**Hand-over after the visit: elliptical trainer for home use**

The customer sells fitness machines to people in flats. Their buyers want to exercise standing, arms and legs together, without disturbing anyone. They will take 20,000 a year.

What they need:

- Users up to 100 kg, who may put all their weight on one pedal, anywhere on it.
- A stride of at least 300 mm on a path flatter than a circle, pedalling forwards or backwards.
- Any grip must take a pull of 250 N at its middle.
- Half an hour's use a day for five years, at about 60 turns a minute. The room is dry, but users sweat.
- At least six load levels, changed while pedalling. At 60 turns a minute the easiest should take under 10 W and the hardest at least 75 W.
- Quiet enough to watch television beside it.
- No mains lead. A display of speed, distance and pulse must run on ordinary household cells.
- In use it must stay within 1.4 m by 0.75 m. Put away, it must fit under a shelf at 1.8 m.
- At most 40 kg, so that two people can carry it upstairs. One adult must be able to wheel it to the wall.
- It must stand firm on a floor that is 5 mm out across its width.
- Small children will be about. Where a crank sweeps past the housing, leave at least 20 mm for fingers.

The maker builds home fitness machines. Its lathes swing no more than 300 mm, so anything wider can't be turned there.

**Design reasoning**

**Where the weight goes**

A user of 100 kg weighs 981 N. I size for 1,130 N on one pedal, 15% more, because people step on with a jolt. Half an hour a day for five years at 60 turns a minute is 3.3 million turns, so stresses that reverse with the crank matter more than a single overload.

**Getting a flat stride from a crank**

A pedal fixed to a crank goes round in a circle. To flatten it, I put the pedal on a bar whose rear end rides on the crank and whose front end is guided. One way to guide it is a wheel on a sloping rail. That needs over 300 mm of open rail on each side, which collects dust and rumbles, and the handles need a linkage of their own. I hang the front end from a swing arm instead. The arm runs on past its pivot and carries the handle, so one lever guides the foot and moves the hand.

The crank radius is 165 mm. The arm is 658 mm long and swings 29 degrees, and both ends of the bar travel 330 mm horizontally. The pedal sits 335 mm along the 730 mm bar, where the path is about 180 mm high.

The pedals travel between 665 and 5 mm ahead of the crank axis. The front feet reach 668 mm ahead of it and the rear caps stand 204 mm behind, so the weight always falls between them. Sideways, a foot on the pedal's outer edge is 13 mm beyond the feet. It tips with 1,130 N × 13 mm = 15 N·m, and the machine's own weight holds with 330 N × 236 mm = 78 N·m.

**Bars, cranks and pivots**

With the load at the pedal's middle, the bar bends with 205 N·m. In rectangular tube of 38.1 × 25.4 × 2.4 mm, that gives about 115 MPa at the pedal's bolt holes. I choose S355.

The crank pin is worst off when the user stands on the pedal's rear end: 1,130 × 560/730 = 867 N. In the middle of the crank's bend, 176 mm from the load, the moment is 152 N·m. On an 18 mm bar that is about 265 MPa, above the yield of mild steel. The arms are therefore drop forged in 42CrMo4, then hardened and tempered.

A one-piece crank would save two joints, but it swings 355 mm and the lathes stop at 300. I use two arms, each held by a cotter on a solid 25 mm axle. The cotter's notch is the axle's weak section: 867 N × 128 mm = 111 N·m, or about 105 MPa in bending. With the crank level, up to 143 N·m of twist can bring that to about 160 MPa, so the axle is S355. The crank pins are headed and hardened to class 10.9. The left one has a left-hand thread.

At the top, the arms turn on a 15.9 mm axle of C45 through the mast. The pedal's front end can put 774 N on an arm, 79 mm outside the support, which gives 61 N·m and 156 MPa. Flanged sintered bushes suit these slow swinging pivots. Ball bearings carry the crank and the flywheel.

**Braking without rubbing**

A felt pad on a wheel would brake, but it wears, squeaks and changes its feel. Magnets beside a conducting rim touch nothing. They need speed, so a 260 mm pulley drives a 36 mm one through a ribbed belt, and the flywheel turns about seven times as fast as the crank. At 60 turns a minute it stores about 32 J (½ × 0.033 kg·m² × 44² rad²/s²), which carries the pedals through their dead points. On the crank axle itself, the same wheel would store a forty-ninth of that.

At 75 W the drag on the rim is about 16 N. The rim is cast iron with a 3 mm aluminium band shrunk on. Four ferrite magnets with alternating poles sit on a pivoted carrier, 2 mm from the band at full load. A knob on the mast winds a cable that draws the carrier away, and a spring returns it. A sprung ball holds the knob in eight positions, 30 degrees apart.

The idler bears on the span that is slack in forward pedalling. A jack screw moves it in a slot with 30 mm of travel, 20 mm of it left to take up a long or run-in belt.

**Frame and processes**

One bent tube, 47.6 mm across with a 2 mm wall, forms the spine and the foot of the mast. With 867 N on the crank post it bends with 136 N·m, or 43 MPa. A 250 N pull on a moving handle loads it more: 447 N at the swing pivot, 585 mm above the brace across its bend, gives 261 N·m, or 83 MPa. S235 is enough against yield. Tubes are sawn, notched and welded. The seats of the crank bearings are finished after welding, which would pull them out of line.

At this volume, dies pay for the sheet parts: fork, clevises, saddles and plates. Each keeps to one thickness. Covers, knob housing and console are moulded in ABS with even walls and draft. Pedals and the stabilizers' end caps are PP. The front feet are sawn from an extruded strip of TPE rubber, 80 Shore A. The large pulley is glass-filled nylon with a thin ribbed web. Powder coat protects the frame from sweat. The blackened screws and pins still need a salt-spray test, and zinc flake, kept off the bearing faces, if they rust.

Bearings, bushes, belt, idler, magnets, cable parts, pulse sensors, foam grips, LCD and fasteners are bought.

**Order of assembly**

1. Weld and coat the frame, mast, arms and bars, then press in the bushes.
2. Fit the reed sensor and the magnet carrier, then the crank axle with its pulley and bearings.
3. Fit the idler, flywheel and belt, and set the tension.
4. Drive the cotters while the drive is open. Then pass covers, discs and rings over the cranks.
5. Bolt on the stabilizers. Join cable and lead at the mast's foot, and screw on the mast.
6. Add console and handlebar, then the swing arms with their pedal bars, the crank pins and the upper handles.

**Against the brief**

- **100 kg on one pedal:** the static sums hold for 1,130 N at the worst end of the pedal, above its bar. At its outer edge, the swing axle could see 774 N × 146 mm = 113 N·m, or 288 MPa, near the 340 MPa at which normalised C45 yields. How the bar shares that twist must be worked out first, and the axle hardened and tempered if the stress stays so near. The pedal's outer edge, the welds and the moulded pedals are to be tested.
- **Stride:** met, 330 mm long (at least 300) and about 180 mm high, in both directions, as there is no freewheel.
- **250 N on a grip:** the moving handle sees 129 MPa at its socket (250 N × 411 mm on 798 mm³). The fixed bar sees about 153 MPa at its plate. Both are S355. The joints are to be tested, at 300 N.
- **Five years' use:** to be tested. Nothing has been run for 3.3 million turns. Before release, fatigue must be worked out at the axle's notch, the cranks' bends, the welds and the pins' necks (867 N × 60 mm on 13.5 mm, or about 220 MPa), and weak parts thickened.
- **Load levels:** eight, met for number, as six would do. The power isn't shown: I estimate 5 to 83 W against limits of 10 and 75, and a warm brake drags less. It is to be measured hot on the first sample, and the gap or magnets changed if it falls short.
- **Noise:** to be tested.
- **Display and power:** two AAA cells feed it. The board's circuit is still to be designed, and the cells' life measured.
- **Space:** met. With the handles swinging it takes about 1,220 × 640 mm of the 1,400 × 750 allowed, and 1,607 mm of height at the highest point, under the shelf's 1,800.
- **Mass:** met at 34.0 kg (limit 40), but that is too much for one person to lift. Solid axle, forged cranks and thick bars are what I pay for strength.
- **Wheeling:** rollers on the front stabilizer carry it when the rear is lifted. They reach the floor once it is about 255 mm up, because the feet stand just behind their axis. The stabilizer's bolt heads reach 29.7 mm from that axis and turn toward the floor as the rear rises. The rollers' radius is therefore 32 mm, as smaller ones would leave the heads to scrape. The lift must be worked out from the centre of gravity. The effort is to be tried.
- **Uneven floor:** met for height. The rear caps are bored 3 mm off centre, and turning them gives 6 mm against the floor's 5. The front stands on two fixed rubber feet, screwed to the stabilizer. On its rollers, the trainer could roll away as someone steps on: with a pedal fully forward, a user on its front end would add only 1,130 N × 8/877 = 10 N to the load on the rear caps. The rollers sit outside the feet and hang 3 mm clear of the floor, as I estimate that the rubber gives up to 2 mm. Creep in use is to be tested.
- **Fingers:** met, 25 mm between the sweeping crank, with its pin, and the housing, where 20 is the least. Where the arm comes through the cover, a soft ring leaves only about 2 mm. That is too narrow for a finger, but the buyer has yet to be asked whether it will do; if not, the opening must grow.

Some weak spots stay open. Because the carrier pivots, the gap at the lowest level is uneven, about 6 mm at one end and 22 at the other. The cable's slack, pushed down into the frame, adds friction that I can only estimate; if the carrier sticks, the spring must be stronger. The long, flat pedal may warp in moulding, so its first shots need measuring, and its ribs correcting if it does.

design.py (build123d, millimetres) builds the pieces and their assembly, and ends with product, the parts list, where each made piece names the folder of its shop programs. Part 1 of 3:

FILE: design.py
"""Rear-drive magnetic elliptical trainer. The user faces -x; side -1 is the left, side +1 the right."""
import math
from functools import cache

from build123d import *


INCH = 25.4
SIDES = (-1, 1)
X, Y, Z = Vector(1, 0, 0), Vector(0, 1, 0), Vector(0, 0, 1)
UP = (Align.CENTER, Align.CENTER, Align.MIN)
DOWN = (Align.CENTER, Align.CENTER, Align.MAX)

# Stock: steel tube in inch sizes, sheet in gauges
TUBE_D, TUBE_WALL, HEAVY_WALL, LINK_WALL, SOCKET_WALL = 1.875 * INCH, 1.5, 2, 2.4, 3
TUBE_R = TUBE_D / 2
SHEET, SHEET_THICK = 2.28, 3.42
BEND_R = 3.5

# Base
FOOT_Z, FRONT_X, REAR_X = 32, -673, 204
STABILIZER_L, STABILIZER_BOLT_Y = 468, 62
SADDLE_L, SADDLE_ARC, SADDLE_R = 190, 160, TUBE_R + SHEET
SADDLE_WASHER_T = 1.5
ROLLER_L, FOOT_CAP_L, CAP_WALL = 55, 32, 2.6
LEVELLER = 3  # a rear cap is bored so far off centre, and is turned to level the frame
END_PLATE_D, END_PLATE_T, ROLLER_SPACER_L, ROLLER_COLLAR = 44.5, 4.76, 5, 2
FRONT_L, FRONT_Z, ROLLER_R = 580, 35, 32  # the front stabilizer is longer and higher: its rollers sit outside the feet, 3 mm clear of the floor, and stand proud of its bolt heads
FRONT_FOOT_Y, FRONT_FOOT_L, FRONT_FOOT_BACK = 201, 70, 30
FRONT_FOOT = [(5, -FRONT_Z), (26, -FRONT_Z), (FRONT_FOOT_BACK, 4 - FRONT_Z), (FRONT_FOOT_BACK, 8), (20, 8), (5, -20)]  # behind the tube's axis, so that the rollers come down as the rear is lifted
SPINE_RISE, SPINE_BEND_R = 3, 100
LEG_D, BRACE_D, BRACE_SLOPE, BRACE_TOP = 1.75 * INCH, 1.25 * INCH, 46, -585
LEAD_HOLE_S, LEAD_HOLE_D = -256, 12  # cable and sensor lead leave the main tube here

# Mast; heights run along it from the swing pivot
PIVOT_X, PIVOT_Z, MAST_LEAN = -717, 890, 7.5
MAST_FOOT, MAST_TOP = -516, 222
SPIGOT_LOW_D, SPIGOT_D, SPIGOT_BORE, SPIGOT_IN, SPIGOT_OUT = 43.2, 44.1, 1.125 * INCH, 50, 90
MAST_SCREWS = [(25, X), (67, X), (25, -X), (67, -X), (43, -Y), (43, Y)]
CROSS_D, CROSS_BORE, CROSS_HALF, AXLE_D = 1.25 * INCH, 16, 103, 0.625 * INCH
BAR_SEAT_Z, BAR_SEAT_T, BAR_PLATE_T, BAR_BOLTS = 146, 7.94, 6.35, [(x, y) for x in (-20, 20) for y in (-15, 15)]
HANDLEBAR_D, HANDLEBAR_GRIP_D, HANDLEBAR_BENDS = 0.75 * INCH, 27, (35, 50)
HANDLEBAR_CORNERS = [(0, 48, 0), (157, 124, 107), (-11, 118, 219)]
PULSE_L, PULSE_AT, PULSE_PEG, PULSE_LEAD, PULSE_HOLE_Z = 72, 62, 6, -14, 104

# Linkage
TRACK_Y, ARM_L, ARM_D, SOCKET_TOP, HANDLE_BOLT_Z = 182, 658, 1.25 * INCH, 107, 65
HANDLE_D, HANDLE_GRIP_D, HANDLE_BEND_R = INCH, 32, 75
HANDLE_SHIFT, BOLT_HEAD_HOLE = (ARM_D - HANDLE_D) / 2 - SOCKET_WALL, 14.5  # the bolt's head passes the socket and clamps the handle to its rear wall
HANDLE_GRIP_BORE, HANDLEBAR_GRIP_BORE = 24.4, 18.3  # the foam is stretched on
HANDLE_CORNERS = [(0, 0, 25), (0, 0, 165), (-86, 116, 338), (-86, 116, 698)]
BUSH_BORE, BUSH_D, BUSH_FLANGE = 16, 22, 3  # flanged sintered bush 16 x 22 x 16
BAR_BUSH_BORE, BAR_BUSH_D, BAR_SLEEVE_D = 18, 24, 1.125 * INCH  # flanged sintered bush 18 x 24 x 18
WAVE_D, WAVE_T, WAVE_H = 24, 0.25, 0.9  # wave spring washers at their working height
FOOT_BUSH_D, FOOT_SLEEVE_L = 16, 39.8  # flanged sintered bush 10 x 16 x 10
SLEEVE_OUT = 201
PIVOT_SLEEVE_IN = CROSS_HALF + WAVE_H + BUSH_FLANGE
AXLE_HALF = SLEEVE_OUT + BUSH_FLANGE
BAR_L, BAR_NOSE, BAR_W, BAR_H, BAR_CORNER, BAR_RISE = 730, 19, 1.5 * INCH, INCH, 4, 48
CLEVIS_SHOULDER, CLEVIS_W, SPACER_D, SPACER_WALL, SPACER_L = 50, 28, 0.875 * INCH, 5.5, 8
CLEVIS_IN, CLEVIS_H = CLEVIS_SHOULDER - SHEET_THICK, BAR_RISE - BAR_H / 2 - SPACER_L
PEDAL_X, PEDAL_BOLT_X = -335, 38
PEDAL_L, PEDAL_W, PEDAL_H, PEDAL_CORNER, PEDAL_DECK, PEDAL_WALL = 330, 134, 48, 45, 13, 3.5
PEDAL_RIB_Y = (15, 45)  # long ribs under the deck: the inner pair lies on the bar, the outer pair braces the skirt against warping

# Crank: two forged arms are cottered to an axle, as the lathe can't swing a crank of one piece
CRANK_Z, CRANK_R, CRANK_Y, CRANK_D, CRANK_BEND_R = 260, 165, 112, 18, 25
BOSS_D, BOSS_BORE, BOSS_Y, BOSS_NECK, BOSS_MOUTH = 38, 24, (43, 66), 80, 27
COTTER_D, COTTER_X, COTTER_Y, COTTER_TAPER, COTTER_SEAT = 9.5, 12, 54, 3, BOSS_D / 2  # crank cotter pin 9.5 x 50
EYE_D, EYE_T, EYE_MOUTH, PEDAL_THREAD, PEDAL_PITCH = 25, 19, 15.2, 9 / 16 * INCH, INCH / 20  # pedal thread 9/16-20, left-handed on the left
CRANK_FACE = CRANK_Y + EYE_T / 2
BAR_SLEEVE_IN = CRANK_FACE + WAVE_H + BUSH_FLANGE
PIN_D, PIN_L, PIN_THREAD_L, PIN_HEAD_D, PIN_HEAD_H, PIN_NUT = 17.92, AXLE_HALF - CRANK_FACE, 25.5, 25, 8, 6

# Crank axle and its bearings
SPINDLE_D, SPINDLE_HALF, SPINDLE_END_D, SPINDLE_WAIST, SHOULDER_D, COLLAR_D, COLLAR_Y = 25, 65, 23.92, 24.6, 30, 33.9, 30
NOTCH_X, NOTCH_W, NOTCH_CORNER, SPINDLE_FILLET = 8.4, 0.5 * INCH, 0.09 * INCH, 1.2
SEAT_FIT = 0.012  # bearing seats are this much under the outer ring
SPINDLE_SEAT_D = SPINDLE_D + 0.015  # 25 k6 at its upper limit, so that the inner rings sit tight
SHELL_D, SHELL_BORE, SHELL_Y, SHELL_SEAT_D, SHELL_SEAT_L = 2.25 * INCH, 1.625 * INCH, (-BOSS_Y[0], 27), 47, 12  # bearing 6005
POST_W, POST_CORNER = TUBE_D, 4  # square, so that its sides run down into the flanks of the main tube

# Drive and brake
BELT_Y, BELT_T, BELT_RIBS, BELT_PITCH = 35, 3, 5, 2.34  # ribbed belt, PJ section
PULLEY_R, PULLEY_W, PULLEY_WEB, PULLEY_RIM, PULLEY_BORE, FLANGE_D, FLANGE_BOLT_R, TRIGGER_R = 130, 16, 3, 5, 34, 90, 36, 70
FLY_S, FLY_H = -462, 156  # along and above the main tube
FLY_R, FLY_RIM_IN, FLY_RIM_W, FLY_Y, FLY_WEB, FLY_HUB_Y, FLY_PULLEY_R = 106.5, 82, 28, -4, 9, (-22, 42), 18
BAND_D, BAND_BORE, BAND_W, BAND_PIN_D, BAND_PIN_L = 219, 2 * FLY_R - 0.09, 38, 3, 10  # aluminium ring that carries the eddy currents
FLY_SEAT_D, FLY_SEAT_L, FLY_BORE, GROOVE_DEEP, GROOVE_ROOT, GROOVE_TOP = 26, 8, 20, 1.9, 0.5, 1.9  # bearing 6000
THIN_NUT, FLY_AXLE_END, FLY_COLLAR_D, FLY_STOCK, FLY_SEAT_DEEP = 5, 19, 0.5 * INCH, 2.5, FLY_SEAT_L + 0.15
FORK_Y, FORK_H = (FLY_HUB_Y[0] - THIN_NUT, FLY_HUB_Y[1] + THIN_NUT), FLY_H - TUBE_R
FORK_X, FORK_SLOT, FORK_SCREW = (-35, 66), 10.2, (-21, 20)
IDLER_AT, IDLER_R, IDLER_W, IDLER_SLOT = (52, FORK_H + 44), 20, 14, (30, 10.4)  # on the span that is slack in forward pedalling
IDLER_SLOT_AT = (IDLER_AT[0], IDLER_AT[1] - 5)  # most of the slot is left for taking up a long or run-in belt
JACK_H, JACK_Y, JACK_END, JACK_FROM, JACK_L = IDLER_AT[1] + 38, 23.5, 16.5, 38, 60  # the screw that sets the belt's tension, and its tab; it bears on the bolt's head, clear of the idler
FORK_LEGS = [[(FORK_X[0], 0), (FORK_X[1], 0), *top, (-20, FORK_H + 24), (FORK_X[0], 30)]
             for top in ([(FORK_X[1], 30), (20, FORK_H + 24)], [(FORK_X[1], JACK_H), (JACK_FROM, JACK_H), (JACK_FROM, JACK_H - 12)])]
STRUT_L, STRUT_W, STRUT_FOOT = 80, 25, 15  # its foot stands so many degrees up the main tube's flank
TAB_W, STOP_X, STOP_Y, STOP_H, STOP_TAB, STOP_L = 16, 78, -11, 22, 32, 30
SPRING_X, SPRING_Y, SPRING_H, SPRING_TAB, SPRING_D, SPRING_WIRE = -47, 4, 14, 21, 11, 1.2
MAGNET_GAP, MAGNET_T, MAGNET_W, MAGNET_ARC, MAGNET_STEP = 2, 10, 25, 17, 18
CARRIER_R, CARRIER_W, CARRIER_T, CARRIER_ARC = BAND_D / 2 + MAGNET_GAP + MAGNET_T, 36, 3.04, (-42, 46)
KNUCKLE_R, KNUCKLE_ARC, CARRIER_FLAT, TAIL_L, TAIL_CABLE = 4.15, 280, 4, 41, 12
ANCHOR_X, ANCHOR_W, ANCHOR_L = -106, 18, 32
POST_SCREW, SENSOR_Y, SENSOR_BELOW, SENSOR_SCREW_BELOW = Vector(-13, 0, 42), 14, 65, 14
TRIGGER_ANGLE = 205  # the magnet faces the reed sensor while the cranks stand upright

# Covers: outlines are (x, height, corner radius) at a distance from the middle
COVER_WALL, COVER_FACE, COVER_OPENING = 3, 69, 112
DRUM_R, DRUM_EDGE_R, DRUM_EDGE, DRUM_FLAT_R = 196, 190, 63, 149
NOSE = {0: [(0, 438, 12), (-283, 396, 30), (-395, 267, 90), (-393, 150, 60), (-346, 104, 30), (0, 104, 12)],
        42: [(-4, 433, 12), (-280, 392, 28), (-391, 265, 88), (-389, 152, 58), (-344, 108, 28), (-4, 108, 12)],
        58: [(-8, 402, 12), (-285, 362, 28), (-380, 260, 70), (-378, 178, 40), (-342, 152, 28), (-8, 146, 12)],
        66: [(-12, 352, 12), (-282, 318, 28), (-352, 250, 40), (-350, 206, 20), (-326, 192, 20), (-12, 186, 12)]}
SILL = {0: [(-342, 156, 8), (-339, 96, 24), (-283, 50, 50), (170, 26, 8), (139, 156, 8)],
        40: [(-338, 153, 8), (-335, 98, 22), (-281, 54, 48), (163, 31, 12), (132, 152, 8)],
        58: [(-312, 148, 8), (-312, 102, 20), (-270, 64, 40), (139, 42, 14), (120, 103, 14)],
        71: [(-225, 124, 8), (-230, 102, 10), (-210, 86, 20), (98, 56, 8), (94, 76, 8)]}
CREASE, RIM_LINE_R, RIM_LINE_ARC = [(-345, 340), (-142, 365), (-150, 330)], 181, (-35, 90)
COVER_SCREWS, COVER_BOSS_END = [(-342, 292), (30, 425), (165, 225)], 29
RING_IN, RING_OUT, RING_H = 122, 139, 7
HOOKS, HOOK_R, HOOK_W, HOOK_T, HOOK_BARB, HOOK_CATCH = 4, 131.5, 8, 1.2, 0.7, COVER_WALL + 0.2
DISC_R, DISC_T, DISC_HOLE_R, DISC_KEY, VANES, HUB_R, HUB_H, HUB_HOLE = 125, 2.2, 31, 2, 32, 35, 6, 32

# Resistance knob
KNOB_Z, KNOB_D, KNOB_FACE, KNOB_RIM, KNOB_WALL = 66, 68, 84, 80, 2.4
HOUSING_L, HOUSING_W, HOUSING_FOOT, HOUSING_TOP, HOUSING_SCREW = 66, 48, 12, 42, -21
LEVELS, LEVEL_STEP, DETENT_R, DETENT_ANGLE, LUG_R, LUG_L = 8, 30, 21, -35, 26.5, 11
KNOB_TURN = (LEVELS - 1) * LEVEL_STEP
DETENT_FLANKS, TICK_R = (40, -5.4), 16  # a steep flank holds the brake's spring, and a long ramp leads to it from the next crest
DRUM_D, DRUM_FLANGE_D, DRUM_FOOT, DRUM_NECK, JOURNAL_D, JOURNAL_TOP, POST_END, POST_SQUARE = 15.5, 24, 13.5, 20.5, 12.5, 48, 54, 7
WIRE_D, WIRE_Z, WIRE_SLIT, NIPPLE_D, SHEATH_X, TOWER_D, FERRULE_D, FERRULE_DEEP = 1, 18, 1.6, 4.2, 19.5, 9.5, 5, 6  # steel rope 7 x 19
WIRE_R, TOWER_RIB = (DRUM_D + WIRE_D) / 2, 1.4
MAST_WINDOW = [(28, 1, 0), (20, 19, 5)]  # drum and tower reach into the mast, so that the cable runs straight down it

# Console
CONSOLE_TILT, CONSOLE_L, CONSOLE_W, CONSOLE_H, CONSOLE_SEAM, CONSOLE_WALL, CONSOLE_X = 30, 168, 132, 30, 18, 2.2, -38
PLATE_L, PLATE_W, PLATE_SCREWS = 70, 86, [(x, y) for x in (-22, 22) for y in (-33, 33)]
BOARD_L, BOARD_W, BOARD_T, BOARD_X, BOARD_Z = 80, 66, 1.6, 6, 19
BOARD_SCREWS = [(BOARD_X + x, y) for x in (-34, 34) for y in (-27, 27)]
LCD_X, LCD_Z, LCD_PINS, LCD_PITCH, LCD_PIN_X, BUTTON_X = -8, 24, 16, 2.54, 13.27, 38
PANEL_X, PANEL_L, PANEL_W, PANEL_T = -12, 124, 110, 0.25  # the film also seals the button
BAY_X, BAY_L, BAY_W, BAY_H, DOOR_L, DOOR_W, DOOR_T, DOOR_SCREW_Y = -53, 58, 27, 15, 78, 33, 1.8, 33
DOOR_SCREWS = [(BAY_X, s * DOOR_SCREW_Y) for s in SIDES]
INSERT_D, INSERT_L, INSERT_FLOOR = 4, 6, DOOR_T + 7  # brass heat-set inserts M3 for the door's screws
CELL_Y, CELL_Z, CELL_L = 5.75, 6.65, 44.3
PLUGS = {"cells": (-22, 12), "sensor": (30, -12), "pulse": (30, 12)}
BAY_HOLE_D = 8  # passes a JST PH plug


def polar(r, degrees):
    return Vector(r * math.cos(math.radians(degrees)), r * math.sin(math.radians(degrees)))


def slope(degrees):
    return math.tan(math.radians(degrees))


def aim(point, way):
    """A place whose z axis points along way."""
    return Location(Plane(point, z_dir=way))


def spot(place, x=0, y=0, z=0):
    return (place * Pos(x, y, z)).position


def way(place, direction=Z):
    return spot(place, *direction) - place.position


def heading(v):
    """The angle of a vector in the side view, from +x toward +z."""
    return math.degrees(math.atan2(v.Z, v.X))


# Places of the frame's parts
SIDE = Location(Plane.XZ)
SPINE = Pos(REAR_X, 0, FOOT_Z) * Rot(0, SPINE_RISE, 0)
MAST = Pos(PIVOT_X, 0, PIVOT_Z) * Rot(0, -MAST_LEAN, 0)
CRANK_AT, FLY_AT, FRONT_AT = Vector(0, 0, CRANK_Z), spot(SPINE, FLY_S, 0, FLY_H), Vector(FRONT_X, 0, FRONT_Z)
SPINE_AXIS = Axis(SPINE.position, way(SPINE, X))
CORNER = SPINE_AXIS.intersect(Axis(MAST.position, way(MAST)))
BEND_CENTRE = CORNER + way(SPINE, X) * SPINE_BEND_R * slope((90 - MAST_LEAN - SPINE_RISE) / 2) + way(SPINE) * SPINE_BEND_R
LEG = Pos(FRONT_AT) * Rot(0, 90 - heading(BEND_CENTRE - FRONT_AT), 0)
LEG_L = (BEND_CENTRE - FRONT_AT).length - SPINE_BEND_R
BRACE = Pos(spot(MAST, z=BRACE_TOP)) * Rot(0, 90 + BRACE_SLOPE, 0)
BRACE_L = (SPINE_AXIS.intersect(Axis(BRACE.position, way(BRACE))) - BRACE.position).length
BRACE_ANGLES = (90 - MAST_LEAN - BRACE_SLOPE, BRACE_SLOPE - SPINE_RISE)
POST_S, _, POST_L = spot(SPINE.inverse(), *CRANK_AT)
POST, FORK = SPINE * Pos(POST_S, 0, 0), SPINE * Pos(FLY_S, 0, TUBE_R)
SADDLES = [LEG, SPINE * Rot(0, -90, 0)]
KNOB = MAST * Pos(0, 0, KNOB_Z) * Rot(0, 90, 0)
PLATE = Pos(spot(MAST, z=MAST_TOP)) * Rot(0, CONSOLE_TILT, 0)
CONSOLE = PLATE * Pos(CONSOLE_X, 0, SHEET)
BAR_SEAT = MAST * Pos(-TUBE_R, 0, BAR_SEAT_Z) * Rot(0, -90, 0)
HANDLEBAR = Pos(spot(BAR_SEAT, z=BAR_SEAT_T + BAR_PLATE_T + HANDLEBAR_D / 2))

# The carrier's knuckle and tail, about the flywheel's axis
KNUCKLE = polar(CARRIER_R + CARRIER_T + KNUCKLE_R, CARRIER_ARC[1]) + polar(CARRIER_FLAT, CARRIER_ARC[1] + 90)
TAIL = polar(CARRIER_R + CARRIER_T + BEND_R, CARRIER_ARC[0]) + polar(CARRIER_FLAT, CARRIER_ARC[0] - 90) - X * (BEND_R + CARRIER_T / 2)
CARRIER = Pos(FLY_AT + Y * FLY_Y) * SIDE

# The cable draws the carrier off the flywheel; the spring and the magnets' own pull return it to the stop screw
BRAKE_AT, CABLE_AT = spot(CARRIER, *KNUCKLE), spot(CARRIER, TAIL.X, TAIL.Y - TAIL_CABLE)
SPRING_AT = spot(FORK, SPRING_X + SHEET_THICK + 0.2, SPRING_Y, SPRING_H)
SPRING_L = CABLE_AT.X - CARRIER_T / 2 - SPRING_AT.X - 0.2
SPRING_END = SPRING_AT + way(FORK, X) * SPRING_L
BRAKE_RATIO = WIRE_R / (BRAKE_AT.Z - CABLE_AT.Z)
ANCHOR_Z = (CABLE_AT.Z - ANCHOR_W / 2, CABLE_AT.Z + ANCHOR_W / 2)
BRAKE_PLATE = [(8, ANCHOR_Z[0]), (12, 215), (-35, 222), (BRAKE_AT.X + 4, BRAKE_AT.Z + 17), (BRAKE_AT.X - 17, BRAKE_AT.Z - 2), (-57, 165), (-57, ANCHOR_Z[1])]
ANCHOR_HOLE, BRAKE_PLATE_R = 6.4, 8


def linkage(side):
    """Places of the swing arm and the pedal bar, with the left crank down and the right one up."""
    pin, pivot = CRANK_AT + Z * side * CRANK_R, MAST.position
    reach, link = (pin - pivot).length, math.hypot(BAR_L, BAR_RISE)
    swing = heading(pin - pivot) - math.degrees(math.acos((ARM_L**2 + reach**2 - link**2) / (2 * ARM_L * reach)))
    arm = Pos(pivot) * Rot(0, -90 - swing, 0)
    tilt = -heading(pin - spot(arm, z=-ARM_L)) - math.degrees(math.atan2(BAR_RISE, BAR_L))
    return Pos(0, side * TRACK_Y, 0) * arm, Pos(pin + Y * side * TRACK_Y) * Rot(0, tilt, 0)


ARM, BAR = ({s: linkage(s)[k] for s in SIDES} for k in (0, 1))
CRANK = {s: Location(Plane(CRANK_AT, x_dir=Z * s, z_dir=Y * s)) for s in SIDES}


# Shapes that several pieces share
def outline(corners, inset=0, z=0):
    """A convex face through (x, y, radius) corners, set in by inset."""
    points, arcs = [Vector(x, y, z) for x, y, _ in corners], []
    for k, (p, (_, _, r)) in enumerate(zip(points, corners)):
        a, b = (points[k - 1] - p).normalized(), (points[(k + 1) % len(points)] - p).normalized()
        half = math.radians(a.get_angle(b)) / 2
        centre = p + (a + b).normalized() * r / math.sin(half)
        arcs.append([centre + (q - centre).normalized() * (r - inset) for q in (p + a * r / math.tan(half), p, p + b * r / math.tan(half))])
    return Face(Wire([e for k, arc in enumerate(arcs) for e in (Edge.make_line(arcs[k - 1][2], arc[0]), Edge.make_three_point_arc(*arc))]))


def oblong(length, width, radius, x=0):
    return [(x + i * length / 2, j * width / 2, radius) for i, j in ((-1, -1), (1, -1), (1, 1), (-1, 1))]


def drafted(corners, *levels):
    """A solid through the outline at each (height, inset)."""
    return Solid.make_loft([outline(corners, inset, z).outer_wire() for z, inset in levels], ruled=True)


def revolved(*profile):
    """A solid about z through (radius, height) points; a third number rounds that corner."""
    with BuildPart() as part:
        with BuildSketch(Plane.XZ) as section:
            Polygon(*[p[:2] for p in profile], align=None)
            for p in profile:
                if len(p) > 2:
                    fillet(section.vertices().sort_by_distance((*p[:2], 0))[0], p[2])
        revolve(axis=Axis.Z)
    return part.part


def cone(d, z0, z1, draft=0.75):
    """A boss or core pin that is d across at z0 and widens toward z1."""
    return revolved((0, z0), (d / 2, z0), (d / 2 + abs(z1 - z0) * slope(draft), z1), (0, z1))


def rib(length, thick, z0, z1, draft=0.6):
    """A rib along +x from the origin, thick at its free edge z0 and thicker at its root z1."""
    root = thick / 2 + abs(z1 - z0) * slope(draft)
    with BuildPart() as part:
        with BuildSketch(Plane.YZ):
            Polygon((-thick / 2, z0), (thick / 2, z0), (root, z1), (-root, z1), align=None)
        extrude(amount=length, dir=X)
    return part.part


def sleeve(d, bore, z0, z1):
    return revolved((bore / 2, z0), (d / 2, z0), (d / 2, z1), (bore / 2, z1))


def drill(d, start, direction, depth):
    return Solid.make_cylinder(d / 2, depth, Plane(start, z_dir=direction))


def cross_hole(d, centre, direction, span=120):
    return drill(d, Vector(centre) - direction * span / 2, direction, span)


def countersink(d, at, direction):
    return aim(at, direction) * revolved((0, 0), (d / 2, 0), (0, d / 2))

def blind_hole(d, at, direction, depth, drilled=None):
    """With the point of its drill, which is smaller if the hole is reamed."""
    r = (drilled or d) / 2
    return aim(at, direction) * (drill(d, (0, 0, 0), Z, depth) + revolved((0, depth), (r, depth), (0, depth + r * slope(31))))


def ear(d, wall, host):
    """How far short of the host tube's axis a coped tube ends."""
    return round(math.sqrt((host / 2) ** 2 - (d / 2 - wall) ** 2) + 0.5, 1)


def coped(d, wall, length, lower, upper=None):
    """A tube along z whose ends are notched to the (diameter, direction) of the tubes that they are welded to."""
    with BuildPart() as tube:
        add(sleeve(d, d - 2 * wall, ear(d, wall, lower[0]), length - (ear(d, wall, upper[0]) if upper else 0)))
        add(cross_hole(lower[0], (0, 0, 0), lower[1]), mode=Mode.SUBTRACT)
        if upper:
            add(cross_hole(upper[0], (0, 0, length), upper[1]), mode=Mode.SUBTRACT)
    return tube.part

def bent(corners, radius, d, bore=0):
    with BuildPart() as tube:
        with BuildLine() as path:
            FilletPolyline(*corners, radius=radius)
        with BuildSketch(Plane(corners[0], z_dir=Vector(corners[1]) - Vector(corners[0]))):
            Circle(d / 2)
            if bore:
                Circle(bore / 2, mode=Mode.SUBTRACT)
        sweep(path=path.wire())
    return tube.part


# Welded frame
MAIN_CORNERS = [spot(SPINE, -ear(TUBE_D, HEAVY_WALL, 2 * SADDLE_R)), CORNER, spot(MAST, z=MAST_FOOT)]
MAIN_HOLES = [(LEAD_HOLE_D, spot(SPINE, LEAD_HOLE_S), way(SPINE)), *[(8, spot(MAST, z=MAST_FOOT - SPIGOT_IN / 2), Y * s) for s in SIDES]]  # lead hole and plug welds


def make_main_tube():
    with BuildPart() as tube:
        add(bent(MAIN_CORNERS, SPINE_BEND_R, TUBE_D, TUBE_D - 2 * HEAVY_WALL))
        add(cross_hole(2 * SADDLE_R, SPINE.position, Y), mode=Mode.SUBTRACT)
        add([drill(*hole, TUBE_D) for hole in MAIN_HOLES], mode=Mode.SUBTRACT)
    return tube.part


def make_spigot():
    with BuildPart() as spigot:
        add([sleeve(SPIGOT_LOW_D, SPIGOT_BORE, -SPIGOT_IN, 0), sleeve(SPIGOT_D, SPIGOT_BORE, 0, SPIGOT_OUT)])
        chamfer(spigot.edges().group_by(Axis.Z)[-1].sort_by(SortBy.RADIUS)[-1], 1.5)
        add([drill(8, Z * z, out, TUBE_D) for z, out in MAST_SCREWS], mode=Mode.SUBTRACT)  # M8
    return spigot.part


def make_saddle():
    with BuildPart() as saddle:
        with BuildSketch(Plane.YZ):
            with Locations((0, TUBE_R + SHEET / 2)):
                Rectangle(SADDLE_L, SHEET)
        half = revolve(axis=Axis.Y, revolution_arc=SADDLE_ARC, mode=Mode.PRIVATE)
        add(half.rotate(Axis.Y, -SADDLE_ARC / 2))
        add([drill(9, Y * s * STABILIZER_BOLT_Y, Z, TUBE_D) for s in SIDES], mode=Mode.SUBTRACT)
    return saddle.part


def make_front_leg():
    return coped(LEG_D, TUBE_WALL, LEG_L, (2 * SADDLE_R, Y), (TUBE_D, X))


BRACE_HOSTS = [Rot(0, BRACE_ANGLES[0], 0), Pos(0, 0, BRACE_L) * Rot(0, -BRACE_ANGLES[1], 0)]  # z along each tube that it meets, x toward that tube
BRACE_EAR = ear(BRACE_D, TUBE_WALL, TUBE_D)


def make_brace():
    with BuildPart() as brace:
        add(sleeve(BRACE_D, BRACE_D - 2 * TUBE_WALL, 0, BRACE_L))
        for host in BRACE_HOSTS:
            split(bisect_by=Plane(spot(host, -BRACE_EAR), z_dir=way(host, X)), keep=Keep.BOTTOM)
            add(host * cross_hole(TUBE_D, (0, 0, 0), Z, 240), mode=Mode.SUBTRACT)
    return brace.part


POST_ENDS = ear(POST_W, HEAVY_WALL, TUBE_D), POST_L - ear(POST_W, HEAVY_WALL, SHELL_D)
SENSOR_SCREW = Vector(0, SENSOR_Y, POST_L - SENSOR_BELOW - SENSOR_SCREW_BELOW)
POST_HOLES = [*[(3.4, POST_SCREW, Y * s) for s in SIDES], (2.3, SENSOR_SCREW, -X)]


def make_post():
    with BuildPart() as post:
        with BuildSketch(Plane.XY.offset(POST_ENDS[0])):
            RectangleRounded(POST_W, POST_W, POST_CORNER)
            RectangleRounded(POST_W - 2 * HEAVY_WALL, POST_W - 2 * HEAVY_WALL, POST_CORNER - HEAVY_WALL, mode=Mode.SUBTRACT)
        extrude(amount=POST_ENDS[1] - POST_ENDS[0])
        add([cross_hole(TUBE_D, (0, 0, 0), X), cross_hole(SHELL_D, Z * POST_L, Y), *[drill(*hole, POST_W) for hole in POST_HOLES]], mode=Mode.SUBTRACT)
    return post.part


def make_bearing_shell():
    with BuildPart() as shell:
        add(sleeve(SHELL_D, SHELL_BORE, *SHELL_Y))
        add([drill(SHELL_SEAT_D - SEAT_FIT, Z * y, -Z * s, SHELL_SEAT_L) for s, y in zip(SIDES, SHELL_Y)], mode=Mode.SUBTRACT)
    return shell.part


def fork_leg(k):
    """Outline of the fork's left (0) or right (1) leg: the belt pulls the axle into its open slot; on the right, a slot sets the idler."""
    with BuildSketch() as leg:
        Polygon(*FORK_LEGS[k], align=None)
        fillet([v for v in leg.vertices() if 40 < v.Y < JACK_H - 1], 6)
        with Locations((-15, FORK_H)):
            SlotCenterToCenter(30, FORK_SLOT, mode=Mode.SUBTRACT)
        with Locations(FORK_SCREW):
            Circle(2, mode=Mode.SUBTRACT)  # M4
        if k:
            with Locations(IDLER_SLOT_AT):
                SlotCenterToCenter(*IDLER_SLOT, rotation=90, mode=Mode.SUBTRACT)
    return leg.sketch


def angle_strip(points, plane, width):
    """Thick sheet folded along a line of mid-thickness points on plane, and width to each side of it."""
    with BuildPart() as strip:
        with BuildSketch(plane):
            with BuildLine():
                FilletPolyline(*points, radius=BEND_R + SHEET_THICK / 2)
            trace(line_width=SHEET_THICK)
        extrude(amount=width, both=True)
    return strip.part


def make_flywheel_fork():
    t = SHEET_THICK
    left, right, top = FORK_Y[0] - t / 2, FORK_Y[1] + t / 2, JACK_H - t / 2
    with BuildPart() as fork:
        add(angle_strip([(left, top), (left, t / 2), (right, t / 2), (right, top), (JACK_END, top)], Plane.YZ, 100))
        legs = [extrude(SIDE * fork_leg(k), amount=60, dir=Y * s, mode=Mode.PRIVATE) for k, s in enumerate(SIDES)]
        add(legs[0] + legs[1], mode=Mode.INTERSECT)
        for x, y, high in ((STOP_X - t / 2, STOP_Y, STOP_TAB), (SPRING_X + t / 2, SPRING_Y, SPRING_TAB)):  # tabs for the stop screw and the spring's hook
            add(angle_strip([(0, t / 2), (x, t / 2), (x, high)], Plane.XZ, TAB_W / 2).translate(Y * y))
        add([cross_hole(4, (SPRING_X, SPRING_Y, SPRING_H), X, 10), cross_hole(6, (STOP_X, STOP_Y, STOP_H), X, 10),  # M6
             cross_hole(6, (IDLER_AT[0], JACK_Y, JACK_H), Z, 10)], mode=Mode.SUBTRACT)  # M6
    return fork.part


STRUT_PLAN = oblong(STRUT_L, STRUT_W, 2)


def make_fork_strut():
    """Props the fork's base, under the belt's leg, against the flank of the main tube."""
    return flat_plate(STRUT_PLAN, SHEET_THICK, [])


def make_brake_plate():
    t, root = SHEET_THICK, -75
    with BuildPart() as plate:
        with BuildSketch() as face:
            Polygon(*BRAKE_PLATE, *[(root, z) for z in ANCHOR_Z[::-1]], align=None)
            fillet([v for v in face.vertices() if v.X != root], BRAKE_PLATE_R)
            with Locations((BRAKE_AT.X, BRAKE_AT.Z)):
                Circle(3.1, mode=Mode.SUBTRACT)
        extrude(amount=t, dir=Z)
        with Locations((0, CABLE_AT.Z, 0)):  # tab for the cable's adjuster
            add(angle_strip([(root, t / 2), (ANCHOR_X + t / 2, t / 2), (ANCHOR_X + t / 2, t - ANCHOR_L)], Plane.XZ, ANCHOR_W / 2))
        add(cross_hole(ANCHOR_HOLE, (ANCHOR_X, CABLE_AT.Z, -POST_W / 2 - FLY_Y), X, 20), mode=Mode.SUBTRACT)
    return plate.part


# Stabilizers
def make_stabilizer(length, holes=()):
    with BuildPart() as tube:
        add(sleeve(TUBE_D, TUBE_D - 2 * TUBE_WALL, -length / 2, length / 2))
        add([*[cross_hole(9, Z * s * STABILIZER_BOLT_Y, X) for s in SIDES], *[drill(*hole, TUBE_D) for hole in holes]], mode=Mode.SUBTRACT)
    return tube.part


def cap_ribs(length, bore, count=12, offset=0, outer=FOOT_Z):
    """Ribs inside an end cap, which bear on the stabilizer."""
    with BuildPart() as ribs:
        with PolarLocations(TUBE_R - 2 - offset, count):
            add(rib(outer - TUBE_R + 0.6 + offset, 1.6, CAP_WALL - length + 2, 0.5))
        add(cone(bore, 0.5, -length, 0.55).translate(X * offset), mode=Mode.SUBTRACT)
    return ribs.part


def make_foot_cap():
    rim, corner = CAP_WALL - FOOT_CAP_L, FOOT_Z / math.cos(math.radians(15))
    with BuildPart() as cap:
        with BuildSketch(Plane.XY.offset(rim)):
            RegularPolygon(corner, 12, rotation=15)
        extrude(amount=FOOT_CAP_L + 1, taper=1)
        chamfer(cap.edges().group_by(Axis.Z)[-1], 1)
        add(drill(54, Z * CAP_WALL, Z, 2), mode=Mode.SUBTRACT)
        add(cone(2 * (FOOT_Z - CAP_WALL) - 1, 0, rim, 1), mode=Mode.SUBTRACT)
        add(cap_ribs(FOOT_CAP_L, TUBE_D - 0.5, 24, LEVELLER))  # tight enough to stay on, and to be turned by hand
    return cap.part


def make_roller():
    rim = CAP_WALL - ROLLER_L
    with BuildPart() as roller:
        add(revolved((4.5, -ROLLER_COLLAR), (6.5, -ROLLER_COLLAR), (6.6, 0), (ROLLER_R - 3.6, 0, 1), (ROLLER_R - 2.9, rim), (ROLLER_R, rim), (ROLLER_R - 0.7, CAP_WALL, 2.5), (4.6, CAP_WALL)))
        add(cap_ribs(ROLLER_L, TUBE_D + 0.6, outer=ROLLER_R))
        groove = Pos(ROLLER_R + 1.2, 0, rim - 1) * Rot(0, -0.9, 0) * drill(4, (0, 0, 0), Z, ROLLER_L + 2)
        with PolarLocations(0, 12, start_angle=15):
            add(groove, mode=Mode.SUBTRACT)
    return roller.part


def make_front_foot():
    """Sawn from an extruded strip that hugs the tube from below and behind."""
    with BuildPart() as foot:
        with BuildSketch(Plane.XZ):
            Polygon(*FRONT_FOOT, align=None)
        extrude(amount=FRONT_FOOT_L / 2, both=True)
        add([cross_hole(TUBE_D, (0, 0, 0), Y), drill(4.6, (0, 0, 0), X, 40)], mode=Mode.SUBTRACT)
    return foot.part


def make_end_plate():
    return sleeve(END_PLATE_D, 4, 0, END_PLATE_T)  # M4


# Mast
MAST_HOLES = [*[(9, Z * (MAST_FOOT + z), out) for z, out in MAST_SCREWS], *[(4.5, Z * (KNOB_Z - HOUSING_SCREW), X * s) for s in SIDES],
              *[(d, Vector(0, y, KNOB_Z - down), X) for d, down, y in MAST_WINDOW], (LEAD_HOLE_D, Z * PULSE_HOLE_Z, -X)]  # screws, cable drum, pulse leads
CROSS_HOLE_D = 32


def make_mast():
    with BuildPart() as mast:
        add(sleeve(TUBE_D, TUBE_D - 2 * TUBE_WALL, MAST_FOOT, MAST_TOP + TUBE_D))
        split(bisect_by=Plane(MAST.inverse() * PLATE), keep=Keep.BOTTOM)
        add([cross_hole(CROSS_HOLE_D, (0, 0, 0), Y), *[drill(*hole, TUBE_D) for hole in MAST_HOLES]], mode=Mode.SUBTRACT)
    return mast.part


def make_cross_tube():
    return sleeve(CROSS_D, CROSS_BORE, -CROSS_HALF, CROSS_HALF)


AXLE_HOLE_DEEP = 22


def make_swing_axle():
    with BuildPart() as axle:
        Cylinder(AXLE_D / 2, 2 * AXLE_HALF)
        add([drill(8, Z * s * AXLE_HALF, -Z * s, AXLE_HOLE_DEEP - 2) for s in SIDES], mode=Mode.SUBTRACT)  # M8
        add([drill(6.8, Z * s * AXLE_HALF, -Z * s, AXLE_HOLE_DEEP) for s in SIDES], mode=Mode.SUBTRACT)
    return axle.part


def flat_plate(corners, thick, holes):
    with BuildPart() as plate:
        extrude(outline(corners), amount=thick, dir=Z)
        add([cross_hole(d, (x, y, 0), Z) for d, x, y in holes], mode=Mode.SUBTRACT)
    return plate.part


PLATE_HOLES, BAR_PLATE_PLAN = [(20, 0, 0), *[(4.6, x, y) for x, y in PLATE_SCREWS]], oblong(64, 54, 8)


def make_console_plate():
    return flat_plate(oblong(PLATE_L, PLATE_W, 8), SHEET, PLATE_HOLES)


def make_handlebar_seat():
    return flat_plate(BAR_PLATE_PLAN, BAR_SEAT_T, [(8, x, y) for x, y in BAR_BOLTS])  # M8


def make_handlebar_plate():
    return flat_plate(BAR_PLATE_PLAN, BAR_PLATE_T, [(9, x, y) for x, y in BAR_BOLTS])


def mirrored(corners, side):
    return [Vector(x, side * y, z) for x, y, z in corners]


def pulse_place(side):
    """On the axis of the fixed grip, x toward its tip and z out through the sensor."""
    _, bend, tip = mirrored(HANDLEBAR_CORNERS, side)
    along = (tip - bend).normalized()
    out = along.cross(Y).normalized() * -1 + Y * side * 0.9
    return Location(Plane(tip - along * PULSE_AT, x_dir=along, z_dir=out - along * out.dot(along)))


HANDLEBAR_PATH = mirrored(HANDLEBAR_CORNERS, -1)[::-1] + mirrored(HANDLEBAR_CORNERS, 1)
HANDLEBAR_RADII = [*HANDLEBAR_BENDS[::-1], *HANDLEBAR_BENDS]
HANDLEBAR_HOLES = [*[(d, spot(pulse_place(s), x), way(pulse_place(s)) * k) for s in SIDES for d, x, k in ((PULSE_PEG + 0.5, 0, 1), (3.2, 0, -1), (4, PULSE_LEAD, 1))],
                   (6, Vector(), -Z)]  # sensors and leads


def make_handlebar():
    with BuildPart() as bar:
        add(bent(HANDLEBAR_PATH, HANDLEBAR_RADII, HANDLEBAR_D, HANDLEBAR_D - 2 * TUBE_WALL))
        add([drill(*hole, HANDLEBAR_D) for hole in HANDLEBAR_HOLES], mode=Mode.SUBTRACT)
    return bar.part


def make_handlebar_grip(side):
    root, bend, tip = mirrored(HANDLEBAR_CORNERS, side)
    with BuildPart() as grip:
        add(bent([(root + bend) / 2, bend, tip], HANDLEBAR_BENDS[1], HANDLEBAR_GRIP_D, HANDLEBAR_GRIP_BORE))
        add([pulse_place(side) * hole for hole in (cross_hole(PULSE_PEG + 1, (0, 0, 0), Z, 40), drill(4, X * PULSE_LEAD, Z, 20))], mode=Mode.SUBTRACT)
    return grip.part


def make_pulse_sensor():
    r = HANDLEBAR_GRIP_D / 2
    with BuildPart() as sensor:
        with BuildSketch():
            RectangleRounded(PULSE_L, 21, 9)
        extrude(amount=20)
        add(Rot(0, 90, 0) * sleeve(2 * r + 4, 2 * r, -PULSE_L, PULSE_L), mode=Mode.INTERSECT)
        add(Rot(0, 90, 0) * sleeve(2 * r + 6, 2 * r + 2, -1.2, 1.2), mode=Mode.SUBTRACT)  # parts its two plates
        add(sleeve(PULSE_PEG, 2.3, -7.4, r + 0.5))
    return sensor.part


HANDLE_CAP, HANDLEBAR_CAP = (42, 12), (HANDLEBAR_GRIP_D, 7)


def end_cap(d, high, bore):
    """A soft, hollow head on a plug whose three barbs are squeezed by the tube's bore."""
    r, plug = d / 2, bore / 2 + 0.04
    barbs = [p for z in (-3, -6.5, -10) for p in ((plug, z), (plug + 0.4, z - 0.2), (plug, z - 2.2))]
    return revolved((0, high), (r - 0.4, high, 0.62 * high), (r, 0), (r - 2, 0), (r - 2.4, high - 2.2, 0.62 * high - 2.2), (plug + 0.2, high - 2.2), (plug + 0.05, 0), *barbs, (plug - 0.4, -14),
                    (plug - 1.8, -14), (plug - 2.2, high - 2.2), (0, high - 2.2))


def make_handle_cap():
    with BuildPart() as cap:
        add(end_cap(*HANDLE_CAP, HANDLE_D - 2 * HEAVY_WALL))
        add(revolved((19, 0), (21, 0), (20.6, -4, 1), (19.2, -4)))  # skirt over the grip's end
        with PolarLocations(0, 4):  # the tube's end stops on these
            add(rib(7, 1.4, 0, 10.5).translate(X * (HANDLE_D / 2 - 2.8)) & cone(31, 0, 10.5))
    return cap.part


def make_handlebar_cap():
    return end_cap(*HANDLEBAR_CAP, HANDLEBAR_D - 2 * TUBE_WALL)


# Swing arms and handles
def make_pivot_sleeve():
    return sleeve(CROSS_D, BUSH_D, PIVOT_SLEEVE_IN - TRACK_Y, SLEEVE_OUT - TRACK_Y)


def make_arm_tube():
    return coped(ARM_D, LINK_WALL, ARM_L, (ARM_D, Y), (CROSS_D, Y))


SOCKET_HOLES = [(8.2, Z * HANDLE_BOLT_Z, X), (BOLT_HEAD_HOLE, Z * HANDLE_BOLT_Z, -X)]


def make_handle_socket():
    with BuildPart() as socket:
        add(coped(ARM_D, SOCKET_WALL, SOCKET_TOP, (CROSS_D, Y)))
        add([drill(*hole, ARM_D) for hole in SOCKET_HOLES], mode=Mode.SUBTRACT)
    return socket.part


def make_foot_sleeve():
    return sleeve(ARM_D, FOOT_BUSH_D, -FOOT_SLEEVE_L / 2, FOOT_SLEEVE_L / 2)


def make_handle(side):
    with BuildPart() as handle:
        add(bent(mirrored(HANDLE_CORNERS, side), HANDLE_BEND_R, HANDLE_D, HANDLE_D - 2 * HEAVY_WALL))
        add(cross_hole(8.2, Z * HANDLE_BOLT_Z, X), mode=Mode.SUBTRACT)
    return handle.part


def make_handle_grip(side):
    _, lower, upper, top = mirrored(HANDLE_CORNERS, side)
    return bent([lower + (upper - lower) * 0.54, upper, top], HANDLE_BEND_R, HANDLE_GRIP_D, HANDLE_GRIP_BORE)


# Pedal bars
BAR_END = -ear(BAR_H, LINK_WALL, BAR_SLEEVE_D)
BAR_HOLES = [(10.5, -BAR_L), *[(8.5, PEDAL_X + s * PEDAL_BOLT_X) for s in SIDES]]


def make_pedal_bar():
    with BuildPart() as bar:
        with BuildSketch(Plane.YZ.offset(BAR_END)):
            RectangleRounded(BAR_W, BAR_H, BAR_CORNER)
            RectangleRounded(BAR_W - 2 * LINK_WALL, BAR_H - 2 * LINK_WALL, BAR_CORNER - LINK_WALL, mode=Mode.SUBTRACT)
        extrude(amount=-BAR_L - BAR_NOSE - BAR_END)
        add([cross_hole(BAR_SLEEVE_D, (0, 0, 0), Y), *[cross_hole(d, X * x, Z) for d, x in BAR_HOLES]], mode=Mode.SUBTRACT)
    return bar.part


def make_bar_sleeve():
    return sleeve(BAR_SLEEVE_D, BAR_BUSH_D, BAR_SLEEVE_IN - TRACK_Y, SLEEVE_OUT - TRACK_Y)


CLEVIS_HOLES = (8.2, 10.1)  # thread and shoulder of the 10 x 50 shoulder screw

def make_clevis():
    y, t = (CLEVIS_IN + SHEET_THICK) / 2, SHEET_THICK
    with BuildPart() as clevis:
        add(angle_strip([(-y, 50), (-y, t / 2), (y, t / 2), (y, 50)], Plane.YZ, CLEVIS_W))
        with BuildSketch(Plane.XZ):
            SlotCenterToCenter(2 * CLEVIS_H, CLEVIS_W, rotation=90)
        extrude(amount=40, both=True, mode=Mode.INTERSECT)
        add([cross_hole(10.5, (0, 0, 0), Z, 20), *[drill(d, Z * CLEVIS_H, Y * s, 40) for s, d in zip(SIDES, CLEVIS_HOLES)]], mode=Mode.SUBTRACT)
    return clevis.part


def make_clevis_spacer():
    return sleeve(SPACER_D, SPACER_D - 2 * SPACER_WALL, 0, SPACER_L)

def make_pedal():
    """A tray that is open toward -y; the same piece, turned round, serves both sides."""
    plan, under = oblong(PEDAL_L, PEDAL_W, PEDAL_CORNER), PEDAL_DECK - PEDAL_WALL
    with BuildPart() as pedal:
        add(drafted(plan, (0, 0), (PEDAL_H, 1)))
        add([drafted(plan, (PEDAL_DECK, 4.1), (PEDAL_H, 3.4)), drafted(plan, (0, 2.8), (under, 3.1))], mode=Mode.SUBTRACT)
        with BuildSketch(Plane.XZ.offset(PEDAL_W / 4)) as gap:
            with Locations((0, PEDAL_DECK + 3)):
                Trapezoid(PEDAL_L - 50, 50, 62, rotation=180, align=(Align.CENTER, Align.MAX))
            fillet(gap.vertices().group_by(Axis.Y)[0], 8)
        extrude(amount=PEDAL_W, mode=Mode.SUBTRACT)
        ribs = [Pos(x, -PEDAL_W / 2, 0) * Rot(0, 0, 90) * rib(PEDAL_W, 2, 0, under + 1) for x in range(-140, 141, 14) if not 9 < abs(abs(x) - PEDAL_BOLT_X) < 15]
        ribs += [Pos(-PEDAL_L / 2, s * y, 0) * rib(PEDAL_L, 2, 0, under + 1) for s in SIDES for y in PEDAL_RIB_Y]
        add(ribs[0].fuse(*ribs[1:]) & drafted(plan, (0, 1.5), (PEDAL_DECK, 1.5)))
        with BuildSketch(Plane.XY.offset(PEDAL_DECK)):  # tread
            with GridLocations(0, 10, 1, 11):
                Rectangle(48, 2.4)
            with Locations(*[(s * x, 0) for s in SIDES for x in range(60, 145, 12)]):
                with GridLocations(0, 25, 1, 4):
                    Rectangle(2.4, 19)
        extrude(amount=1.5)
        with Locations(*[(s * PEDAL_BOLT_X, 0, 0) for s in SIDES]):
            add(cone(23, 0, under + 1, 1))
            add(cone(17.5, PEDAL_WALL, PEDAL_DECK + 2, 1), mode=Mode.SUBTRACT)
            Cylinder(4.3, 20, mode=Mode.SUBTRACT)
    return pedal.part


# Crank and drive
EYE_AT, COTTER_AT, FACE_STOCK = Vector(CRANK_R, 0, CRANK_Y), Vector(COTTER_X, 0, COTTER_Y), 3


def forged_ends(z0, z1):
    """The room between two faces that have stock, and draft from the parting at y = 0."""
    fall = BOSS_D * slope(7)
    with BuildPart() as room:
        with BuildSketch(Plane.YZ):
            Polygon((0, z0 - FACE_STOCK), (BOSS_D, z0 - FACE_STOCK + fall), (BOSS_D, z1 + FACE_STOCK - fall), (0, z1 + FACE_STOCK), align=None)
            mirror(about=Plane.YZ)
        extrude(amount=BOSS_D, both=True)
    return room.part


def crank_forging():
    """Parted in the plane of its bend."""
    r, face, eye = BOSS_D / 2, BOSS_Y[0], EYE_T / 2
    with BuildPart() as forging:
        add(bent([Z * BOSS_Y[1], Z * CRANK_Y, EYE_AT], CRANK_BEND_R, CRANK_D))
        add(revolved((0, face - 4), (r - 7.5, face - 4), (r, face + 3.5, 4), (r, BOSS_Y[1], 8), (CRANK_D / 2 - 1.5, BOSS_NECK + 2), (0, BOSS_NECK + 2)) & forged_ends(face, CRANK_Y))
        add(Pos(EYE_AT) * (cross_hole(EYE_D, (0, 0, 0), Z) & forged_ends(-eye, eye)))
        add(aim(COTTER_AT, Y) * revolved((0, -COTTER_SEAT), (8, -COTTER_SEAT, 1.5), (10, 0), (8, COTTER_SEAT, 1.5), (0, COTTER_SEAT)))  # lug for the cotter
    return forging.part


CRANK_FACES = [(Z * BOSS_Y[0], -Z), *[(EYE_AT + Z * s * EYE_T / 2, Z * s) for s in SIDES]]


def make_crank_arm():
    with BuildPart() as arm:
        add(crank_forging())
        add([drill(BOSS_D, *face, FACE_STOCK) for face in CRANK_FACES], mode=Mode.SUBTRACT)
        add([blind_hole(BOSS_BORE, Z * BOSS_Y[0], Z, BOSS_Y[1] - BOSS_Y[0], BOSS_BORE - 0.5), cross_hole(COTTER_D, COTTER_AT, Y), cross_hole(PEDAL_THREAD, EYE_AT, Z)], mode=Mode.SUBTRACT)
        add([countersink(BOSS_MOUTH, Z * BOSS_Y[0], Z), countersink(EYE_MOUTH, EYE_AT + Z * EYE_T / 2, -Z)], mode=Mode.SUBTRACT)
    return arm.part


PIN_SOCKET, PIN_SOCKET_DEEP, PIN_NECK_D, PIN_NECK_L = 10, 6, PEDAL_THREAD - 0.65 * PEDAL_PITCH, 2


def pin_profile(*thread):
    top = PIN_L + PIN_HEAD_H
    return [(0, -PIN_THREAD_L), *thread, (PIN_NECK_D / 2, 0, 0.8), (PIN_D / 2, 0), (PIN_D / 2, PIN_L),
            (PIN_HEAD_D / 2, PIN_L), (PIN_HEAD_D / 2, top - 3), (PIN_HEAD_D / 2 - 4, top), (0, top)]


def make_crank_pin():
    with BuildPart() as pin:
        add(revolved(*pin_profile((PEDAL_THREAD / 2, -PIN_THREAD_L), (PEDAL_THREAD / 2, -PIN_NECK_L), (PIN_NECK_D / 2, -PIN_NECK_L))))
        with BuildSketch(Plane.XY.offset(PIN_L + PIN_HEAD_H)):
            RegularPolygon(PIN_SOCKET / 2, 6, major_radius=False)
        extrude(amount=-PIN_SOCKET_DEEP, mode=Mode.SUBTRACT)
    return pin.part


FLANGE_Y, SEATS = BELT_Y + PULLEY_WEB / 2, [(SHELL_Y[0] + 0.3, SHELL_Y[0] + SHELL_SEAT_L + 1), (SHELL_Y[1] - SHELL_SEAT_L - 1, SHELL_Y[1])]


def spindle_left(seat_d):
    """(diameter, place) from the left end to the collar: crank seat, both bearing seats with a waist between, and the right bearing's shoulder."""
    (a, b), (c, d) = SEATS
    return [(SPINDLE_END_D - 2, -SPINDLE_HALF), (SPINDLE_END_D, 1 - SPINDLE_HALF), (SPINDLE_END_D, a - 1.5), (seat_d, a), (seat_d, b), (SPINDLE_WAIST, b + 4), (SPINDLE_WAIST, c - 2),
            (seat_d, c), (seat_d, d), (SHOULDER_D, d), (SHOULDER_D, COLLAR_Y), (COLLAR_D, COLLAR_Y)]


def make_crank_axle():
    """The collar centres the pulley and squares its flange; the cotters wedge against two parallel flats."""
    end = SPINDLE_END_D / 2
    with BuildPart() as axle:
        add(revolved((0, -SPINDLE_HALF), *[(d / 2, z) for d, z in spindle_left(SPINDLE_SEAT_D)], (COLLAR_D / 2, FLANGE_Y), (SHOULDER_D / 2, FLANGE_Y), (SHOULDER_D / 2, BOSS_Y[0]),
                     (end, BOSS_Y[0], SPINDLE_FILLET), (end, SPINDLE_HALF - 1), (end - 1, SPINDLE_HALF), (0, SPINDLE_HALF)))
        with BuildSketch(Plane.XZ):
            with Locations(*[(s * (NOTCH_X + NOTCH_W / 2), s * COTTER_Y) for s in SIDES]):
                RectangleRounded(NOTCH_W, NOTCH_W, NOTCH_CORNER)
        extrude(amount=SPINDLE_D, both=True, mode=Mode.SUBTRACT)
    return axle.part


def make_cotter():
    """Its flat lies on the axle's, which is COTTER_X from its axis."""
    normal = way(Rot(0, -COTTER_TAPER, 0), X)
    with BuildPart() as cotter:
        add(revolved((0, -11), (COTTER_D / 2, -11), (COTTER_D / 2, 21.5, 1), (0, 21.5)))
        split(bisect_by=Plane(normal * NOTCH_X - X * COTTER_X, z_dir=normal))
        add(drill(6, Z * -11, -Z, 17.5))  # M6
    return cotter.part


FLANGE_BOLTS = [polar(FLANGE_BOLT_R, a) for a in range(45, 360, 90)]
FLANGE_HOLES = [(SHOULDER_D + 0.2, 0, 0), *[(6.4, p.X, p.Y) for p in FLANGE_BOLTS]]
BELT_GROOVES = [(k - BELT_RIBS // 2) * BELT_PITCH for k in range(BELT_RIBS)]


def make_pulley_flange():
    with BuildPart() as flange:
        Cylinder(FLANGE_D / 2, SHEET_THICK, align=UP)
        add([cross_hole(d, (x, y, 0), Z) for d, x, y in FLANGE_HOLES], mode=Mode.SUBTRACT)
    return flange.part


def belt_grooves(r, middle):
    return [revolved((r, y - GROOVE_TOP / 2), (r - GROOVE_DEEP, y - GROOVE_ROOT / 2), (r - GROOVE_DEEP, y + GROOVE_ROOT / 2), (r, y + GROOVE_TOP / 2)).translate(Z * middle) for y in BELT_GROOVES]


def make_pulley():
    w, t, inner = PULLEY_W / 2, PULLEY_WEB / 2, PULLEY_R - PULLEY_RIM
    with BuildPart() as pulley:
        add(revolved((PULLEY_BORE / 2, -t), (inner - 0.2, -t, 1), (inner, -w), (PULLEY_R, -w), (PULLEY_R, w), (inner, w), (inner - 0.2, t, 1), (PULLEY_BORE / 2, t)))
        add(belt_grooves(PULLEY_R, 0), mode=Mode.SUBTRACT)
        for s in SIDES:
            add(revolved((48, 0), (48.15, s * 6), (50, s * 6), (50.15, 0)))
            with PolarLocations(49, 8):
                add(rib(inner - 48, 1.9, s * 6, 0))
        with Locations(polar(TRIGGER_R, TRIGGER_ANGLE)):
            add(sleeve(14, 10.1, -t - 3, -t))  # seat of the trigger magnet
        add([cross_hole(d, (x, y, 0), Z) for d, x, y in FLANGE_HOLES[1:]], mode=Mode.SUBTRACT)
    return pulley.part


def flywheel_blank(stock):
    """The casting, with stock on the rim, the hub's ends and the belt seat."""
    (near, far), w, t = FLY_HUB_Y, FLY_RIM_W / 2, FLY_WEB / 2
    return revolved((0, near - stock), (19.5, near - stock), (20.2, FLY_Y - t, 4), (FLY_RIM_IN, FLY_Y - t, 4), (FLY_RIM_IN + 1, FLY_Y - w, 2), (FLY_R + stock, FLY_Y - w), (FLY_R + stock + 0.5, FLY_Y),
                    (FLY_R + stock, FLY_Y + w), (FLY_RIM_IN + 1, FLY_Y + w, 2), (FLY_RIM_IN, FLY_Y + t, 4), (21.5, FLY_Y + t, 4), (20, far + stock), (0, far + stock))


BELT_SEAT_Y = 22
BAND_PINS = [polar(1, angle) for angle in (90, 210, 330)]


def make_flywheel():
    r = FLY_PULLEY_R
    with BuildPart() as wheel:
        add(flywheel_blank(FLY_STOCK))
        add(sleeve(2 * FLY_R, FLY_BORE, *FLY_HUB_Y), mode=Mode.INTERSECT)
        add(sleeve(60, 2 * r, BELT_SEAT_Y, 60), mode=Mode.SUBTRACT)
        add(belt_grooves(r, BELT_Y), mode=Mode.SUBTRACT)
        add([drill(FLY_SEAT_D - SEAT_FIT, Z * y, -Z * s, FLY_SEAT_DEEP) for s, y in zip(SIDES, FLY_HUB_Y)], mode=Mode.SUBTRACT)
        add([blind_hole(BAND_PIN_D, out * FLY_R + Z * FLY_Y, -out, BAND_PIN_L) for out in BAND_PINS], mode=Mode.SUBTRACT)
    return wheel.part


def make_brake_band():
    with BuildPart() as band:
        add(sleeve(BAND_D, BAND_BORE, -BAND_W / 2, BAND_W / 2))
        add([drill(BAND_PIN_D, (0, 0, 0), out, BAND_D) for out in BAND_PINS], mode=Mode.SUBTRACT)
    return band.part


FLY_AXLE_Y = (FLY_HUB_Y[0] - FLY_AXLE_END, FLY_HUB_Y[1] + FLY_AXLE_END)
FLY_COLLAR_Y = (FLY_HUB_Y[0] + FLY_SEAT_L, FLY_HUB_Y[1] - FLY_SEAT_L)
